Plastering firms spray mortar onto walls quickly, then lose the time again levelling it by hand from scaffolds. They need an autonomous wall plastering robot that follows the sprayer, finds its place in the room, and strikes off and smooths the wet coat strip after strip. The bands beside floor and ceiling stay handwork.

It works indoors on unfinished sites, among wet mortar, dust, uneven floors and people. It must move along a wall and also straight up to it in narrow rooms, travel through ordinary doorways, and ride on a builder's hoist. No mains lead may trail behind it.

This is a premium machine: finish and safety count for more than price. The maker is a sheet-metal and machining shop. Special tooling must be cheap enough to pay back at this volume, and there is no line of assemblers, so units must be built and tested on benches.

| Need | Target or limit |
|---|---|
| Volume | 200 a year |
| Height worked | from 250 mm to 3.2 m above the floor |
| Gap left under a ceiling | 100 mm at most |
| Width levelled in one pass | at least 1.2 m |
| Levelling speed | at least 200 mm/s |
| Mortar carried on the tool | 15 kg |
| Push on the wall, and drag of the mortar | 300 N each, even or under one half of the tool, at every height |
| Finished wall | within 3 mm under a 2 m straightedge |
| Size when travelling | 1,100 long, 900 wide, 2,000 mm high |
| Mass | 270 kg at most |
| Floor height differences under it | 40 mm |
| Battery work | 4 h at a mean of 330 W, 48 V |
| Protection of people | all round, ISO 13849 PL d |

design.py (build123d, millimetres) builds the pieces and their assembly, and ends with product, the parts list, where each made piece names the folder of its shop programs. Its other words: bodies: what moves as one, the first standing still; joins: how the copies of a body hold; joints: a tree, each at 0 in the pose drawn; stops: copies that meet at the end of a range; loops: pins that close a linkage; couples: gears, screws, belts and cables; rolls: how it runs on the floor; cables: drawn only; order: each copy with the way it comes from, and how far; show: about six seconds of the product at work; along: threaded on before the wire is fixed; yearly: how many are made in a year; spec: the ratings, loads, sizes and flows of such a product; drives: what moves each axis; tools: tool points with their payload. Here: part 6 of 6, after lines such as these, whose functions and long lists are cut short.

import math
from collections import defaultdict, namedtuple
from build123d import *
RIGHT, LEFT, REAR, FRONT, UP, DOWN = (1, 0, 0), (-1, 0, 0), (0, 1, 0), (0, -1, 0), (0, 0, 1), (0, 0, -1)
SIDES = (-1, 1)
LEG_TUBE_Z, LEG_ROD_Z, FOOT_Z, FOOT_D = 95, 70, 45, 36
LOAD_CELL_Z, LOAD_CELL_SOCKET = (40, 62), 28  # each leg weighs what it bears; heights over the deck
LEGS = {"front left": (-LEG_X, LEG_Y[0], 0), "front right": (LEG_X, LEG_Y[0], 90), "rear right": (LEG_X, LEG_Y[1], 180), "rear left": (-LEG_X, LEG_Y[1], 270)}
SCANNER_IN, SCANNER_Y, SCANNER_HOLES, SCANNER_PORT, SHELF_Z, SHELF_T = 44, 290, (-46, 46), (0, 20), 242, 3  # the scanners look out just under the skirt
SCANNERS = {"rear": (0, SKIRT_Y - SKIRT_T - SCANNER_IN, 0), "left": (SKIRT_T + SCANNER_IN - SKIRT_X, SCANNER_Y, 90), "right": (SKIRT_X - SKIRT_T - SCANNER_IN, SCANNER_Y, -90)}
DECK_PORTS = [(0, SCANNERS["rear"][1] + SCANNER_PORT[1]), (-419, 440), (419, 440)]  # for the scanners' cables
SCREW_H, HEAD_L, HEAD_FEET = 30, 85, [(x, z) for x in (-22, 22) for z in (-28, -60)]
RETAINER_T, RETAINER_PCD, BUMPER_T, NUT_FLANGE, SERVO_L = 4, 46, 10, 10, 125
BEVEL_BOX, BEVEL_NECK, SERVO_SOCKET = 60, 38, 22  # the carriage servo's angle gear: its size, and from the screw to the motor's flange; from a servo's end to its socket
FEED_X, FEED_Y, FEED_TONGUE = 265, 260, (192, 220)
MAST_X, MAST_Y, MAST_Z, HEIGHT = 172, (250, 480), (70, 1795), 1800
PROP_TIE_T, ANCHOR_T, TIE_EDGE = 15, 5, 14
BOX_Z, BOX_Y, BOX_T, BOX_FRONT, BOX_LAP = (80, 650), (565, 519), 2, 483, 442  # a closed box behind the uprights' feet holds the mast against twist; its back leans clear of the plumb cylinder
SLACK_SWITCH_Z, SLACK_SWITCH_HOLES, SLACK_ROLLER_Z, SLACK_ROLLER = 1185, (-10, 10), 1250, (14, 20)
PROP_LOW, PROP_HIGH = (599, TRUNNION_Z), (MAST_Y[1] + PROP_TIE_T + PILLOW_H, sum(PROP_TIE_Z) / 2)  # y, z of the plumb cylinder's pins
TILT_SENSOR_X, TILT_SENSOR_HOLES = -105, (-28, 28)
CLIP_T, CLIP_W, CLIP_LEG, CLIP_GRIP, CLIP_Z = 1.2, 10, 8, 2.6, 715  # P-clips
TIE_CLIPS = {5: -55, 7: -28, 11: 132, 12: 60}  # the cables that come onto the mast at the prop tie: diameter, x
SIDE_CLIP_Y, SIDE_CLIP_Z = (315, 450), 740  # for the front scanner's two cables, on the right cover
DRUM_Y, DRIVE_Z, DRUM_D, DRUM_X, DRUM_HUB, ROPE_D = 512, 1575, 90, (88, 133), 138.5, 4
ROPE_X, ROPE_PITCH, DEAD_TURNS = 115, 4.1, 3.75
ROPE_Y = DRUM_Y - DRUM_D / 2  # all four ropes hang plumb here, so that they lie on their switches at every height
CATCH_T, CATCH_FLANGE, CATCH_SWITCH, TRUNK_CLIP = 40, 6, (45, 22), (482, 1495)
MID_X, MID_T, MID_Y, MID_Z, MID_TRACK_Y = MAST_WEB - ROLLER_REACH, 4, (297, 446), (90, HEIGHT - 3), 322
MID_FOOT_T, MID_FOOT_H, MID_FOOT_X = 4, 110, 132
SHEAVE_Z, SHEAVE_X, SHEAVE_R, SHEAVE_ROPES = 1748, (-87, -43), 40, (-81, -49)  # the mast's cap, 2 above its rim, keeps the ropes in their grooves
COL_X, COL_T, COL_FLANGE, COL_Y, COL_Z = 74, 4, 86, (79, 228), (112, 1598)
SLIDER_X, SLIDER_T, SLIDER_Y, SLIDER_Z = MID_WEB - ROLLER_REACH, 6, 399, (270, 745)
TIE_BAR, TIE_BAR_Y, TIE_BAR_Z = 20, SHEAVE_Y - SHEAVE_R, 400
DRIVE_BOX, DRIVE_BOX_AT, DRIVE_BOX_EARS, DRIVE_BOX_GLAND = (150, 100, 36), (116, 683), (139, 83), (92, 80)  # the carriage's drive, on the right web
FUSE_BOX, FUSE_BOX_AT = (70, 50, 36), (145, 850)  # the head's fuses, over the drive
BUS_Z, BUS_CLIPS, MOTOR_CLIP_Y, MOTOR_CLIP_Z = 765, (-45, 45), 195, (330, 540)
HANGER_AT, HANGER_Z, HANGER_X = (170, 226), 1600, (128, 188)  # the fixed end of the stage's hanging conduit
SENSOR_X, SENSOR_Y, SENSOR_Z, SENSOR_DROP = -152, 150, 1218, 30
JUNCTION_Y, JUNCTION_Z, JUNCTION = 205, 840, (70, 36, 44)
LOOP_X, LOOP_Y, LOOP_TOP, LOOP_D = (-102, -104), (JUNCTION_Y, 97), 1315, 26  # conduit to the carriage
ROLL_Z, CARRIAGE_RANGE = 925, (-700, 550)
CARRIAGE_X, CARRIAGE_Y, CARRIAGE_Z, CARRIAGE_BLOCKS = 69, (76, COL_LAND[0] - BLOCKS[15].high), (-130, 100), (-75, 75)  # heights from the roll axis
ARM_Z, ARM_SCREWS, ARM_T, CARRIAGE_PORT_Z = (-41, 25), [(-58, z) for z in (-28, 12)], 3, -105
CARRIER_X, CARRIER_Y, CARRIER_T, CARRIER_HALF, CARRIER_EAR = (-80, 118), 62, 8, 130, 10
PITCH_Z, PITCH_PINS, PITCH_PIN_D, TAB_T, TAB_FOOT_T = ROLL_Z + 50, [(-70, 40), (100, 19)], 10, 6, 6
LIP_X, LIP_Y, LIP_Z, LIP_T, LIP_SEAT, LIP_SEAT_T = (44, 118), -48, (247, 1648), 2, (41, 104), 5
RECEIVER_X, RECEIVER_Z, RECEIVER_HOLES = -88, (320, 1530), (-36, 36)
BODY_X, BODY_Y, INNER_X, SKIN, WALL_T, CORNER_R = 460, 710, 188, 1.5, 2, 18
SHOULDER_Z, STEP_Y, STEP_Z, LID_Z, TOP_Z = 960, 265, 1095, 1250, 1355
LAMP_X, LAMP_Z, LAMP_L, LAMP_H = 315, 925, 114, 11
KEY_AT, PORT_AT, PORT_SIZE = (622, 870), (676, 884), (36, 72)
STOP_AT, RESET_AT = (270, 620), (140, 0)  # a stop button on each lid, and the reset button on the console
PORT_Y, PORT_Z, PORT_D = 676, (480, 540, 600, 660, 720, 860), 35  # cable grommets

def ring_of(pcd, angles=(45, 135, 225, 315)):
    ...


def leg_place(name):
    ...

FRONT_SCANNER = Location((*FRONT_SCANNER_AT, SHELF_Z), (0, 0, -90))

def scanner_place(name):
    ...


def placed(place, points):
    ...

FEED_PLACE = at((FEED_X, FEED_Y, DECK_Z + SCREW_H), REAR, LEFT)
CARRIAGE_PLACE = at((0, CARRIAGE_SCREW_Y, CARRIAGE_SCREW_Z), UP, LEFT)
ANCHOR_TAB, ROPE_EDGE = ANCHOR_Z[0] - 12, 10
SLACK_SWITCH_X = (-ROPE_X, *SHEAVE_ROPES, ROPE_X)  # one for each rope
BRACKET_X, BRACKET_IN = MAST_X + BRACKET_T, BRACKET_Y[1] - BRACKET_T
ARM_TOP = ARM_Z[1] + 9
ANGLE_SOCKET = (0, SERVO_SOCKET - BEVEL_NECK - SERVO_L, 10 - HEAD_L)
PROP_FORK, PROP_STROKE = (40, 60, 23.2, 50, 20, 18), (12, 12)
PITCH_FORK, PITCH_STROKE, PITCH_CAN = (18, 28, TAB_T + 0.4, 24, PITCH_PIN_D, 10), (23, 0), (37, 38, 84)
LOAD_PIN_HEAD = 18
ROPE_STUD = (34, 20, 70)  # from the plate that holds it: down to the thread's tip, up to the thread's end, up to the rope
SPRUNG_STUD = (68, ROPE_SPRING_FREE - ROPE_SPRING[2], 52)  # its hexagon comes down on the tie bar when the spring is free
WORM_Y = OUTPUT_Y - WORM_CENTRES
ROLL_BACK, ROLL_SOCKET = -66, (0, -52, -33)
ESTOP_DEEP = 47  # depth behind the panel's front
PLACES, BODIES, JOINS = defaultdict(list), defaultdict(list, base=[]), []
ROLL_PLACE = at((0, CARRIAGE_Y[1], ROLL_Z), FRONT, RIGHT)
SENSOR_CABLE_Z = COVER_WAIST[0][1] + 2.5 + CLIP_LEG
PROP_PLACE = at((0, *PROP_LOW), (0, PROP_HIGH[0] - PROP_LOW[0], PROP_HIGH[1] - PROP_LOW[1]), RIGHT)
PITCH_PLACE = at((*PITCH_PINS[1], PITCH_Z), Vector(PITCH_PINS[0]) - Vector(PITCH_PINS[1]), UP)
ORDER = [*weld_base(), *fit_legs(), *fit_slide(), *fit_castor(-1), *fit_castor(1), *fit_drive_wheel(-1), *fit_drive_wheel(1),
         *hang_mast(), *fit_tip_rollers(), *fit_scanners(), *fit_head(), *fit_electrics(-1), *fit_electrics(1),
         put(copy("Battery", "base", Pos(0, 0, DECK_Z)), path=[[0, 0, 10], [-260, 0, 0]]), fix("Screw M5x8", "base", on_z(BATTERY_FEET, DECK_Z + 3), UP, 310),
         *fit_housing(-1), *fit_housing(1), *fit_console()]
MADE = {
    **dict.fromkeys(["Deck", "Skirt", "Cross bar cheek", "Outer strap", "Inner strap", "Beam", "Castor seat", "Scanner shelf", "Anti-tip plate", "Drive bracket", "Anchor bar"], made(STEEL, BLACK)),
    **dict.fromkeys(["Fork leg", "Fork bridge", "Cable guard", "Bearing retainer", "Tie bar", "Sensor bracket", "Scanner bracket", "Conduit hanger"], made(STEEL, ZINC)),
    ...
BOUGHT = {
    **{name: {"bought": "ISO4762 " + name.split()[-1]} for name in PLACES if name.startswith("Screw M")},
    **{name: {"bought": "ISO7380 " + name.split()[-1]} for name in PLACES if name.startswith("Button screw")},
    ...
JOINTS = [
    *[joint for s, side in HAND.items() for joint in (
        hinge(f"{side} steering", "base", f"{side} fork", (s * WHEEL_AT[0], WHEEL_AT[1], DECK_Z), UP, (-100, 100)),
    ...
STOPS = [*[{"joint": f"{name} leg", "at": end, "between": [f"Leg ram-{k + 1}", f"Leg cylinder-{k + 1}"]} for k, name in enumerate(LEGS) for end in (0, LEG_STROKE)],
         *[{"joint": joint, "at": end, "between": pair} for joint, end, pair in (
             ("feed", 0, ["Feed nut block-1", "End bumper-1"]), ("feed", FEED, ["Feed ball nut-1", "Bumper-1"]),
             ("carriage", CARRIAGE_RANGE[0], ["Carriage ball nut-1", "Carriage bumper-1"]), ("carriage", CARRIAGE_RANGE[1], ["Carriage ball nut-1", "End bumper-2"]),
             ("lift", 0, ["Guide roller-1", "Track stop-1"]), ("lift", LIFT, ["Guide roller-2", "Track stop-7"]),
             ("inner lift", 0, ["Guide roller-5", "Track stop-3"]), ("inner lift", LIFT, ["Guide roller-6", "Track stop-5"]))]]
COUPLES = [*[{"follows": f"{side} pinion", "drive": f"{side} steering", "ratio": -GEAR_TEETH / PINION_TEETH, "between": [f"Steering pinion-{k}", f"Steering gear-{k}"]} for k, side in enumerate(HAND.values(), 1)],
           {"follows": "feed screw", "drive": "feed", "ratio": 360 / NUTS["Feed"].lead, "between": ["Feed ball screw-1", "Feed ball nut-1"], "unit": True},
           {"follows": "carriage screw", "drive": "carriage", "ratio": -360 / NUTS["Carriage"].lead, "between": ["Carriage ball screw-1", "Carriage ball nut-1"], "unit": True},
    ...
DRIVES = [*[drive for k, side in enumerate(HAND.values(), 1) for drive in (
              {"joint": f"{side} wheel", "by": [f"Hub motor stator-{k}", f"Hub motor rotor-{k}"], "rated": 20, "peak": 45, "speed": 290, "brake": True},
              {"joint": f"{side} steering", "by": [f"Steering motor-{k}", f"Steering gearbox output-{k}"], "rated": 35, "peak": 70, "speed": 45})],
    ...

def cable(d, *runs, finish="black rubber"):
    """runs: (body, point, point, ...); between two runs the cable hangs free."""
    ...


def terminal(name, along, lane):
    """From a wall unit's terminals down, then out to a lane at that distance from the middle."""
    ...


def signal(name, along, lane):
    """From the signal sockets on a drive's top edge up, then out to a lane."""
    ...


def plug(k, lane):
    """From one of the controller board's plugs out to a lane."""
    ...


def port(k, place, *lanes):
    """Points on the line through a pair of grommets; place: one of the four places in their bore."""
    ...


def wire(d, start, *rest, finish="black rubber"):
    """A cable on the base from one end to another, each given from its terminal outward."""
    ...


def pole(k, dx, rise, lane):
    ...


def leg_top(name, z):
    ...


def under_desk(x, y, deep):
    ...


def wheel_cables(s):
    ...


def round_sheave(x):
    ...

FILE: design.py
def lift_rope(s):
    """From its anchor beside the drum's inner cheek, round the dead turns and down to the middle stage."""
    r, angles = DRUM_D / 2, range(-90, round(360 * DEAD_TURNS) - 89, 45)
    wound = [["drums", [round(s * (DRUM_X[0] + 5.5 + ROPE_PITCH * k / 8), 1), round(DRUM_Y + u, 1), round(DRIVE_Z + v, 1)], [0, round(-v / r, 3), round(u / r, 3)]] for k, (u, v) in enumerate(ring_of(DRUM_D, angles))]
    leaves = ["mast", [wound[-1][1][0], ROPE_Y, DRIVE_Z - r], DOWN]  # it runs off the drum's front, however far that has turned
    return {"d": ROPE_D, "finish": "stainless steel", "through": [*wound, leaves, ["middle stage", [s * ROPE_X, ROPE_Y, MID_Z[0] + MID_FOOT_T + ROPE_STUD[2]], DOWN]]}


def stage_rope(x):  # either of the two bears the inner stage alone
    return {"d": ROPE_D, "finish": "stainless steel",
            "through": [["mast", [x, ROPE_Y, ANCHOR_TAB + ANCHOR_T + ROPE_STUD[2]], UP], *round_sheave(x), ["inner stage", [x, TIE_BAR_Y, TIE_BAR_Z + TIE_BAR / 2 + SPRUNG_STUD[2]], DOWN]]}


ROPES = [*map(lift_rope, SIDES), *map(stage_rope, SHEAVE_ROPES)]

GLAND_Z, PITCH_MOTOR = ROLL_Z + ARM_TOP + ARM_T, placed(PITCH_PLACE, [(PITCH_CAN[0], 0, PITCH_FORK[1] + PITCH_CAN[2])])[0]
FEED_SOCKET, ROLL_PLUG = placed(FEED_PLACE, [(0, 40, SERVO_SOCKET - HEAD_L - SERVO_L)])[0], placed(ROLL_PLACE, [ROLL_SOCKET])[0]
LIFT_SOCKET, TILT_Y = (0, WORM_Y + 54, DRIVE_Z - 215), MAST_Y[1] + PROP_TIE_T + 14
SWITCH_Y, BUS_Y, BUS_X, MOTOR_CABLE_X = MAST_Y[1] + ANCHOR_T + 10, COL_Y[1] + CLIP_T + 3.5, 102, COL_X + CLIP_T + 3.5
CARRIAGE_SOCKET, CATCH_PLUG = placed(CARRIAGE_PLACE, [ANGLE_SOCKET])[0], (BRACKET_X + CATCH_SWITCH[1], DRUM_Y + CATCH_SWITCH[0], DRIVE_Z - 15)
DRIVE_TOP, FUSE_BOTTOM, BOX_CLEAR_Y = DRIVE_BOX_AT[1] + DRIVE_BOX[0] / 2, FUSE_BOX_AT[1] - FUSE_BOX[0] / 2, 543
SLACK_Y, SLACK_Z, SENSOR_CABLE_X, ROLL_CABLE_Y = 625, 500, -MAST_X - CLIP_T - 2.5, CARRIAGE_Y[0] - CLIP_T - 3.5


def onto_mast(d, start, lane, *onward):
    """A cable from a grommet to its clip on the prop tie. It hangs between them in a loop that gives the feed its travel; the loop is drawn as it hangs with the mast back"""
    x, y = TIE_CLIPS[d], MAST_Y[1] + PROP_TIE_T + CLIP_T + d / 2
    return [("base", *start, (lane, SLACK_Y, SLACK_Z + 80), (lane, SLACK_Y, SLACK_Z)),
            ("mast", (lane, BOX_CLEAR_Y, SLACK_Z), (lane, BOX_CLEAR_Y, SLACK_Z + 60), (x, BOX_Y[1] + d / 2 + 4, BOX_Z[1]), (x, y, CLIP_Z - 20), (x, y, CLIP_Z + 15), *onward)]


TRUNK_X = BRACKET_X + CLIP_T + 5.5

HEAD_FEED = cable(11, *onto_mast(11, [*terminal("head", 40, 330), *port(3, 0, 330, TIE_CLIPS[11])], TIE_CLIPS[11], (TIE_CLIPS[11], 520, 1250), (TRUNK_X, 570, TRUNK_CLIP[1] - 70), (TRUNK_X, 570, TRUNK_CLIP[1]),
                                 (TRUNK_X, 300, TRUNK_CLIP[1]), (TRUNK_X + 22, 300, HANGER_Z + 42), (*HANGER_AT, HANGER_Z + 42), (*HANGER_AT, HANGER_Z)))
SAG_R, SAG_Z = math.dist(HANGER_AT, DRIVE_BOX_GLAND) / 2, 575
SAG_WAY = (Vector(DRIVE_BOX_GLAND) - Vector(HANGER_AT)).normalized()
# It goes on inside a conduit that hangs from the mast to the inner stage; the bend, of 7.5 cable diameters, rises with the middle stage
STAGE_CONDUIT = {"d": LOOP_D, "finish": "black plastic", "through": [
    ["mast", [*HANGER_AT, HANGER_Z - ARM_T - 4], DOWN], ["middle stage", [*HANGER_AT, SAG_Z], DOWN],
    ["middle stage", [round(v, 1) for v in Vector(*HANGER_AT, SAG_Z - SAG_R) + SAG_WAY * SAG_R], [round(v, 3) for v in SAG_WAY]],
    ["middle stage", [*DRIVE_BOX_GLAND, SAG_Z], UP], ["inner stage", [*DRIVE_BOX_GLAND, DRIVE_BOX_AT[1] - DRIVE_BOX[0] / 2 - 18], UP]]}
LOOP_R, PAIR = 62, 2.6
# The conduit's loop is drawn where it stands with the carriage at rest; in use it rolls after the carriage at half its speed
CONDUIT = {"d": LOOP_D, "finish": "black plastic", "through": [
    ["inner stage", [LOOP_X[0], LOOP_Y[0], JUNCTION_Z + JUNCTION[0] / 2 + 18], UP], ["inner stage", [LOOP_X[0], LOOP_Y[1] + 2 * LOOP_R, LOOP_TOP - LOOP_R], UP],
    ["inner stage", [sum(LOOP_X) / 2, LOOP_Y[1] + LOOP_R, LOOP_TOP], FRONT], ["inner stage", [LOOP_X[1], LOOP_Y[1], LOOP_TOP - LOOP_R], DOWN], ["carriage", [LOOP_X[1], LOOP_Y[1], GLAND_Z + 4], DOWN]]}


def from_scanner(name, k):
    """From one of a scanner's two plugs up through its shelf and the deck; k is -1 for supply and safety outputs, 1 for Ethernet."""
    x, y, _ = placed(scanner_place(name), [(*SCANNER_PORT, 0)])[0]
    u, v = DECK_PORTS[list(SCANNERS).index(name)]
    return [(x + k * PAIR, y, SHELF_Z), *[(x + k * PAIR, y, SHELF_Z + 20), (u + k * PAIR, v, SHELF_Z + 20)] * (name != "rear"), (u + k * PAIR, v, PORT_Z[0] - 70)]


def to_front_scanner(k, *start):
    """One of its two cables: by a hanging loop onto the mast, along the right cover and down the post's front."""
    (x, y, _), side, post = placed(FRONT_SCANNER, [(*SCANNER_PORT, 0)])[0], MAST_X + CLIP_T + 5.5, MAST_Y[0] - 8
    lane, over, under = side - 20 + k * 2 * PAIR, SIDE_CLIP_Z + k * PAIR, 470 + k * PAIR
    return cable(5, ("base", *start, (lane, SLACK_Y, SLACK_Z + 80), (lane, SLACK_Y, SLACK_Z)),
                 ("mast", (lane, BOX_CLEAR_Y, SLACK_Z), (lane, BOX_CLEAR_Y, SLACK_Z + 60), (side, BOX_CLEAR_Y + k * PAIR, BOX_Z[1]), (side, BOX_CLEAR_Y + k * PAIR, over), (side, 278 - k * PAIR, over),
                  (side, 278 - k * PAIR, under), (side, post, under), *[(x - k * PAIR, *p) for p in ((post, under), (post, SHELF_Z + 22), (y, SHELF_Z + 22), (y, SHELF_Z))]))


def from_load_cell(name, z):
    """From a leg's load cell toward the bay's middle, then up to that height."""
    socket, bend = placed(leg_place(name), [(*ring_of(2 * r)[0], sum(LOAD_CELL_Z) / 2) for r in (LOAD_CELL_SOCKET, LOAD_CELL_SOCKET + 22)])
    return [socket, bend, (*bend[:2], z)]


def under_stop(s, y):
    return [(s * STOP_AT[0], STOP_AT[1] + y, TOP_Z - ESTOP_DEEP - drop) for drop in (0, 50)]


# Supply
#   48 V, 63 A fuse: battery, behind its own fuse and isolator > fuse block > contactor > the three two-axis servo drives and the head's terminal box, in a chain of 10 mm2 cores; the braking resistor hangs on the mast drive
#   48 V, 25 A fuse: charge socket > fuse block > battery, whose own board guards its cells
#   48 V, 15 A fuse: fuse block > key switch > converter; 24 V, 20 A: converter > branch fuses > controller board (2 A), safety relay, scanners, load cells and Ethernet switch (3 A), head (3 A), cylinder driver (20 A). The board makes its own 5 V and 3.3 V.
# Drives; each motor cable carries the phases, the encoder and, where there is one, the brake
#   left and right wheel drives: hub motor (4 A, 12 A at peak) through the hollow spindle, and steering servo (2.5 A)
#   mast drive: lift servo (18 A, 30 A at peak) and feed servo (5 A)
#   cylinder driver: four legs (3 A each) and plumb cylinder (4 A)
# Head; its drives ride with it, so that one chain cable of 11 mm feeds it: 48 V behind 20 A (2 x 2.5 mm2), 24 V, CAN and safe torque off (6 x 0.34 mm2)
#   terminal box > carriage drive > carriage servo (10 A); carriage drive > head fuse box, still on 2.5 mm2. Every thinner core starts behind a fuse of its own there:
#   48 V, 5 A, 0.75 mm2 > junction box > roll actuator (3 A)
#   48 V, 2 A, 0.34 mm2 > junction box > through the roll actuator's shaft > pitch cylinder (1.5 A)
#   24 V, 1 A, 0.25 mm2 > the same way > both laser receivers, with CAN
# Scan data: each of the four scanners > Ethernet switch > touch panel computer, which locates the robot and plans the work
# Controller board
#   CAN: drives, head and cylinder driver, in a chain (J2), inclinometer, load pin and wall range sensor (J3), touch panel (J4); RS-485: the feet's loads and the cause of a stop, from the safety relay (J5); both lamps (J6); safety relay's state (J7)
#   The load pin measures the blade's push on the wall. The blade goes to the wall only with the legs down, and the mast rises only with the blade level, so that the mortar's drag is upright; the wheels run only with the mast down, and brake at 1 m/s2.
# Against tipping, in any direction: the robot goes over when the two feet of one side bear nothing, and each foot's load is measured twice
#   under 400 N on the front, rear, left or right pair, the board backs the feed off and flattens the blade: that is 680 N m backward (300 N at 2.2 m, 190 N at 3.6 m) and 620 N m sideways
#   under 250 N, with the mast or the feed out, the safety relay stops all drives by itself
# Stop circuit; the safety relay has 24 inputs, of which 14 are taken, and eight analogue ones for the four load cells
#   both buttons in series (2); the four slack-rope switches and the safety catch's switch in series (2); four scanners (8); reset button (1); the contactor's mirror contact (1)
#   outputs: contactor coil; along the CAN chain, the drives' safe torque off and the cylinder driver's enable, on which the brakes close; the scanners' choice of field
#   after a rope or tipping stop, the held reset button lets the winch take up its rope and the feed draw back, at a tenth of their speed
# The ties that gather the cables into looms are left out
RED = "red rubber"
CABLES = [
    *ROPES,
    wire(8, pole(0, 0, 134, 335)[:2], terminal("fuse", -30, 335)[:2], finish=RED), wire(8, terminal("fuse", 25, 290), terminal("contactor", -15, 290), finish=RED),
    wire(8, terminal("contactor", 0, 305), terminal("left wheel", 10, 305), finish=RED), wire(8, pole(1, 0, 110, 350), [(-350, 420, 638), (-294, 480, 520)], terminal("left wheel", -5, 294)),
    wire(8, terminal("left wheel", 22, 287), port(0, 2, -287, 287), terminal("right wheel", 22, 287), finish=RED), wire(8, terminal("left wheel", 33, 272), port(0, 1, -272, 272), terminal("right wheel", 33, 272)),
    wire(8, terminal("right wheel", 10, 300), terminal("mast", 45, 300), finish=RED), wire(8, terminal("right wheel", -5, 290), terminal("mast", 34, 290)),
    wire(8, terminal("mast", 23, 314), terminal("head", -45, 314), finish=RED), wire(8, terminal("mast", 12, 326), terminal("head", -34, 326)), wire(6, terminal("mast", 0, 337), terminal("resistor", 0, 337)),
    wire(6, terminal("fuse", -12, 398), [(36 - BODY_X, PORT_AT[0], PORT_AT[1] + 6), (-398, PORT_AT[0], PORT_AT[1] + 6)], finish=RED),
    wire(6, pole(1, -8, 95, 390), [(36 - BODY_X, PORT_AT[0], PORT_AT[1] - 6), (-390, PORT_AT[0], PORT_AT[1] - 6)]),
    wire(5, terminal("fuse", 6, 375), [(40 - BODY_X, KEY_AT[0], KEY_AT[1] - 5), (-375, KEY_AT[0], KEY_AT[1] - 5)], finish=RED),
    wire(5, terminal("converter", -40, 365), [(40 - BODY_X, KEY_AT[0], KEY_AT[1] + 5), (-365, KEY_AT[0], KEY_AT[1] + 5)], finish=RED), wire(5, pole(1, 7, 160, 320), terminal("converter", -25, 320)),
    wire(8, terminal("converter", 25, 362), terminal("branches", -26, 362)), wire(5, terminal("branches", 0, 290), plug(0, 290)), wire(5, terminal("branches", 13, 282), terminal("relay", -25, 282)),
    wire(8, terminal("branches", 26, 345), port(1, 0, -345, 345), terminal("cylinders", 40, 345)), wire(5, terminal("branches", -13, 382), port(2, 3, -382, 382), terminal("head", 0, 382)),
    wire(5, terminal("relay", -14, 320), terminal("contactor", 15, 320)), wire(5, terminal("relay", -3, 305), plug(6, 305)),
    wire(5, terminal("relay", 22, 312), [(-312, 582, 1150)], under_stop(-1, -14)), wire(5, under_stop(-1, 14), port(2, 0, -256, 256), under_stop(1, 14)),
    wire(6, plug(1, 330), signal("left wheel", -20, 330)), wire(5, terminal("relay", 9, 328), signal("left wheel", 0, 328)),
    wire(6, signal("left wheel", 20, 270), port(2, 2, -270, 270), signal("right wheel", 20, 270)), wire(6, signal("right wheel", -20, 262), signal("mast", 20, 262)),
    wire(6, signal("mast", 0, 280), signal("head", -20, 280)), wire(6, signal("head", 20, 270), signal("cylinders", 0, 270)),
    wire(6, plug(3, 338), port(2, 1, -338, -70), under_desk(70, -30, 34)),
    wire(5, plug(4, 354), signal("relay", 54, 354)), wire(5, terminal("branches", 6.5, 270), terminal("network", -20, 270)),
    wire(5, signal("relay", -54, 416), from_scanner("left", -1)), wire(5, signal("network", -30, 404), from_scanner("left", 1)),
    wire(5, signal("relay", -42, 410), port(0, 3, -410, 416), from_scanner("right", -1)), wire(5, signal("network", -15, 404), port(4, 3, -404, 422), from_scanner("right", 1)),
    wire(5, signal("relay", -30, 358), port(0, 0, -358, -70), from_scanner("rear", -1)), wire(5, signal("network", 0, 404), port(4, 0, -404, -40), [(-40, 698, 690), (PAIR, 698, 450)], from_scanner("rear", 1)),
    to_front_scanner(-1, *signal("relay", -18, 380), *port(4, 2, -380, 150)), to_front_scanner(1, *signal("network", 15, 360), *port(4, 1, -360, 166)),
    wire(5, signal("network", 30, 340), port(5, 1, -340, -40), under_desk(40, -30, 34)), wire(5, signal("relay", 42, 320), port(5, 0, -320, -RESET_AT[0]), under_desk(*RESET_AT, 40)),
    wire(5, terminal("relay", -44, 408), from_load_cell("front left", 600)), wire(5, terminal("relay", -35, 344), from_load_cell("rear left", 600)),
    wire(5, terminal("relay", 33, 330), port(5, 2, -330, 374), from_load_cell("front right", 600)), wire(5, terminal("relay", 43, 318), port(5, 3, -318, 396), from_load_cell("rear right", 600)),
    wire(4, plug(5, 280), [(-LAMP_X, SKIN + 8, LAMP_Z), (-LAMP_X, 60, LAMP_Z), (-LAMP_X, 300, 1000)]),
    wire(4, [(-LAMP_X - 40, SKIN + 8, LAMP_Z), (-LAMP_X - 40, 60, LAMP_Z)], port(1, 2, -424, 424), [(LAMP_X + 40, SKIN + 8, LAMP_Z), (LAMP_X + 40, 60, LAMP_Z)]),
    *wheel_cables(-1), *wheel_cables(1),
    wire(6, terminal("cylinders", -30, 360), leg_top("front right", 520)), wire(6, terminal("cylinders", -18, 375), leg_top("rear right", 520)),
    wire(6, terminal("cylinders", -6, 390), port(1, 1, 390, -400), leg_top("front left", 650) + [(-400, 440, 650)]),
    wire(6, terminal("cylinders", 6, 405), port(1, 3, 405, -370), leg_top("rear left", 534)),
    wire(7, terminal("mast", -40, FEED_X), [FEED_SOCKET, (*FEED_SOCKET[:2], 430)]),
    cable(6, ("base", *terminal("cylinders", 17, 355), *port(3, 1, 355, 160), (160, 630, 720), (160, 630, 755)), ("plumb cylinder", *placed(PROP_PLACE, [(52, 0, 400), (52, 0, PROP_FORK[1] + 150)]))),
    cable(12, *onto_mast(12, [*terminal("mast", -15, 370), *port(3, 2, 370, 105)], 105, (TIE_CLIPS[12], 515, 1100), (40, 670, 1290), (0, 670, LIFT_SOCKET[2]), LIFT_SOCKET)),
    cable(5, *onto_mast(5, [*plug(2, 346), *port(3, 0, -346, -100)], -100, (TIE_CLIPS[5], TILT_Y, PROP_HIGH[1]), (TILT_SENSOR_X + 20, TILT_Y, PROP_HIGH[1]))),
    cable(5, ("mast", (TILT_SENSOR_X - 20, TILT_Y, PROP_HIGH[1]), (-144, TILT_Y, PROP_HIGH[1]), (-144, TILT_Y, SENSOR_CABLE_Z), (SENSOR_CABLE_X, TILT_Y, SENSOR_CABLE_Z), (SENSOR_CABLE_X, 280, SENSOR_CABLE_Z),
              (SENSOR_CABLE_X, 280, SENSOR_Z), (SENSOR_CABLE_X, 220, SENSOR_Z), (SENSOR_X, 195, SENSOR_Z), (SENSOR_X, SENSOR_Y + 10, SENSOR_Z))),
    cable(4, ("plumb rod", (-PROP_FORK[0] / 2 - LOAD_PIN_HEAD, *PROP_HIGH), (-55, *PROP_HIGH)), ("mast", (-70, 548, PROP_HIGH[1]), (TILT_SENSOR_X, 548, PROP_HIGH[1]), (TILT_SENSOR_X, TILT_Y + 10, PROP_HIGH[1]))),
    cable(7, *onto_mast(7, [*signal("relay", 12, 410), *port(3, 3, -410, -60)], -60, (TIE_CLIPS[7], 500, 860), (-ROPE_X, SWITCH_Y, 1100), (-ROPE_X, SWITCH_Y, SLACK_SWITCH_Z - 13))),
    cable(5, ("mast", *[(SLACK_SWITCH_X[k], SWITCH_Y + y, SLACK_SWITCH_Z + 30) for k, y in ((0, 10), (0, 30), (1, 30), (1, 10))])),
    cable(5, ("mast", *[(SLACK_SWITCH_X[k], SWITCH_Y, SLACK_SWITCH_Z - z) for k, z in ((1, 13), (1, 33), (2, 33), (2, 13))])),
    cable(5, ("mast", (SLACK_SWITCH_X[2] + 15, SWITCH_Y, SLACK_SWITCH_Z + 20), (ROPE_X - 15, SWITCH_Y, SLACK_SWITCH_Z + 20))),
    cable(5, ("mast", (ROPE_X + 15, SWITCH_Y, SLACK_SWITCH_Z + 30), (160, SWITCH_Y, SLACK_SWITCH_Z + 30), (160, SWITCH_Y, 1390), (*CATCH_PLUG[:2], 1450), CATCH_PLUG)),
    HEAD_FEED, STAGE_CONDUIT,
    cable(7, ("inner stage", (DRIVE_BOX_GLAND[0], DRIVE_BOX_AT[0] + DRIVE_BOX[1] / 2, 640), (DRIVE_BOX_GLAND[0], MOTOR_CLIP_Y, 640), *[(MOTOR_CABLE_X, MOTOR_CLIP_Y, z) for z in (570, 310)],
              *[(COL_FLANGE + 8, y, SLIDER_Z[0] - 15) for y in (MOTOR_CLIP_Y, 262)], (*CARRIAGE_SOCKET[:2], SLIDER_Z[0] - 15), CARRIAGE_SOCKET)),
    cable(11, ("inner stage", *[(DRIVE_BOX_GLAND[0], FUSE_BOX_AT[0] - 16, z) for z in (DRIVE_TOP, FUSE_BOTTOM)])),
    cable(7, ("inner stage", (BUS_X, FUSE_BOX_AT[0] + 16, FUSE_BOTTOM), (BUS_X, FUSE_BOX_AT[0] + 16, BUS_Z), (BUS_X, BUS_Y, BUS_Z), (-BUS_X, BUS_Y, BUS_Z), (-BUS_X, JUNCTION_Y + 10, JUNCTION_Z - JUNCTION[0] / 2))),
    CONDUIT,
    cable(7, ("carriage", (LOOP_X[1], LOOP_Y[1], GLAND_Z), (LOOP_X[1], LOOP_Y[1], GLAND_Z - 45), (LOOP_X[1], ROLL_CABLE_Y, ROLL_Z - 60),
              *[(x, y, ROLL_Z + CARRIAGE_PORT_Z) for x, y in ((LOOP_X[1], ROLL_CABLE_Y), (0, ROLL_CABLE_Y), ROLL_PLUG[:2])], ROLL_PLUG)),
    cable(5, ("head", (0, CARRIER_Y - 3, ROLL_Z), (0, 2, ROLL_Z), (-36, 2, PITCH_MOTOR[2]), (-36, PITCH_MOTOR[1] + 2, PITCH_MOTOR[2]), (PITCH_MOTOR[0] - 7, PITCH_MOTOR[1] + 1, PITCH_MOTOR[2])),
          ("pitch cylinder", *placed(PITCH_PLACE, [(PITCH_CAN[0], 0, PITCH_FORK[1] + PITCH_CAN[2] + 3)]), PITCH_MOTOR)),
    cable(4, ("pitch cylinder", *placed(PITCH_PLACE, [(PITCH_CAN[0] + 9, 0, PITCH_FORK[1] + PITCH_CAN[2] + z) for z in (0, 40)])), ("blade", (-80, 4, 1025), (-101, 4, 1025), (-101, 4, RECEIVER_Z[1] - 28))),
    cable(4, ("blade", (-101, 12, RECEIVER_Z[1] - 28), (-101, 12, RECEIVER_Z[0] + 28))),
]

LEGS_DOWN, LEGS_UP = [{f"{name} leg": stroke for name in LEGS} for stroke in (FOOT_Z, 0)]

product = {
    "name": "Wall plastering robot",
    "yearly": 200,
    "pieces": {**{name: {"folder": name.lower().replace(" ", "_").replace("-", "_"), **entry} for name, entry in MADE.items()}, **BOUGHT},
    "bodies": dict(BODIES),
    "joins": JOINS,
    "joints": JOINTS,
    "stops": STOPS,
    "loops": [{"between": ["plumb rod", "mast"], "at": [0, *PROP_HIGH], "axis": RIGHT}, {"between": ["pitch rod", "blade"], "at": [*PITCH_PINS[0], PITCH_Z], "axis": UP}],
    "couples": COUPLES,
    "drives": DRIVES,
    "tools": [{"on": "Lip-1", "at": [LIP_X[1], LIP_Y - LIP_T, ROLL_Z], "payload_kg": 15}],
    "rolls": {"along": RIGHT, "wheels": [["left wheel", "Tyre-1"], ["right wheel", "Tyre-2"], ["left castor wheel", "Castor wheel-1"], ["right castor wheel", "Castor wheel-2"]]},
    "cables": CABLES,
    "order": ORDER,
    "show": [{"move": {"roll": 400}, "seconds": 1}, {"move": {**LEGS_DOWN, "feed": 130}, "seconds": 0.7}, {"move": {"blade roll": 90}, "seconds": 0.9},
             {"move": {"carriage": -695, "blade pitch": 25, "plumb": 0.5}, "seconds": 0.8}, {"move": {"carriage": 320, "plumb": 0}, "seconds": 1}, {"move": {"lift": 500, "sheave": -round(math.degrees(500 / SHEAVE_R))}, "seconds": 0.8},
             {"move": {"blade roll": -90}, "seconds": 0.9}, {"move": {"lift": 950, "carriage": 545, "sheave": -round(math.degrees(950 / SHEAVE_R))}, "seconds": 0.8},
             {"move": {"lift": 0, "sheave": 0, "carriage": 0, "blade pitch": 0}, "seconds": 1.2}, {"move": {"blade roll": 0}, "seconds": 0.6}, {"move": {**LEGS_UP, "feed": 0}, "seconds": 0.5},
             {"move": {"left steering": 90, "right steering": 90, "left castor": 90, "right castor": 90}, "seconds": 0.6}],
    "spec": {"grams": 210000, "volts": 48, "watts": 330, "run_hours": 4,
             # the wall's reaction and the mortar's drag: spread evenly, and under one half of the blade
             "loads": [{"on": "Lip-1", "newtons": 300, "way": way, "at": [LIP_X[1] - 5, LIP_Y - LIP_T / 2, ROLL_Z + off]} for off in (0, 350) for way in (REAR, RIGHT)]},
}
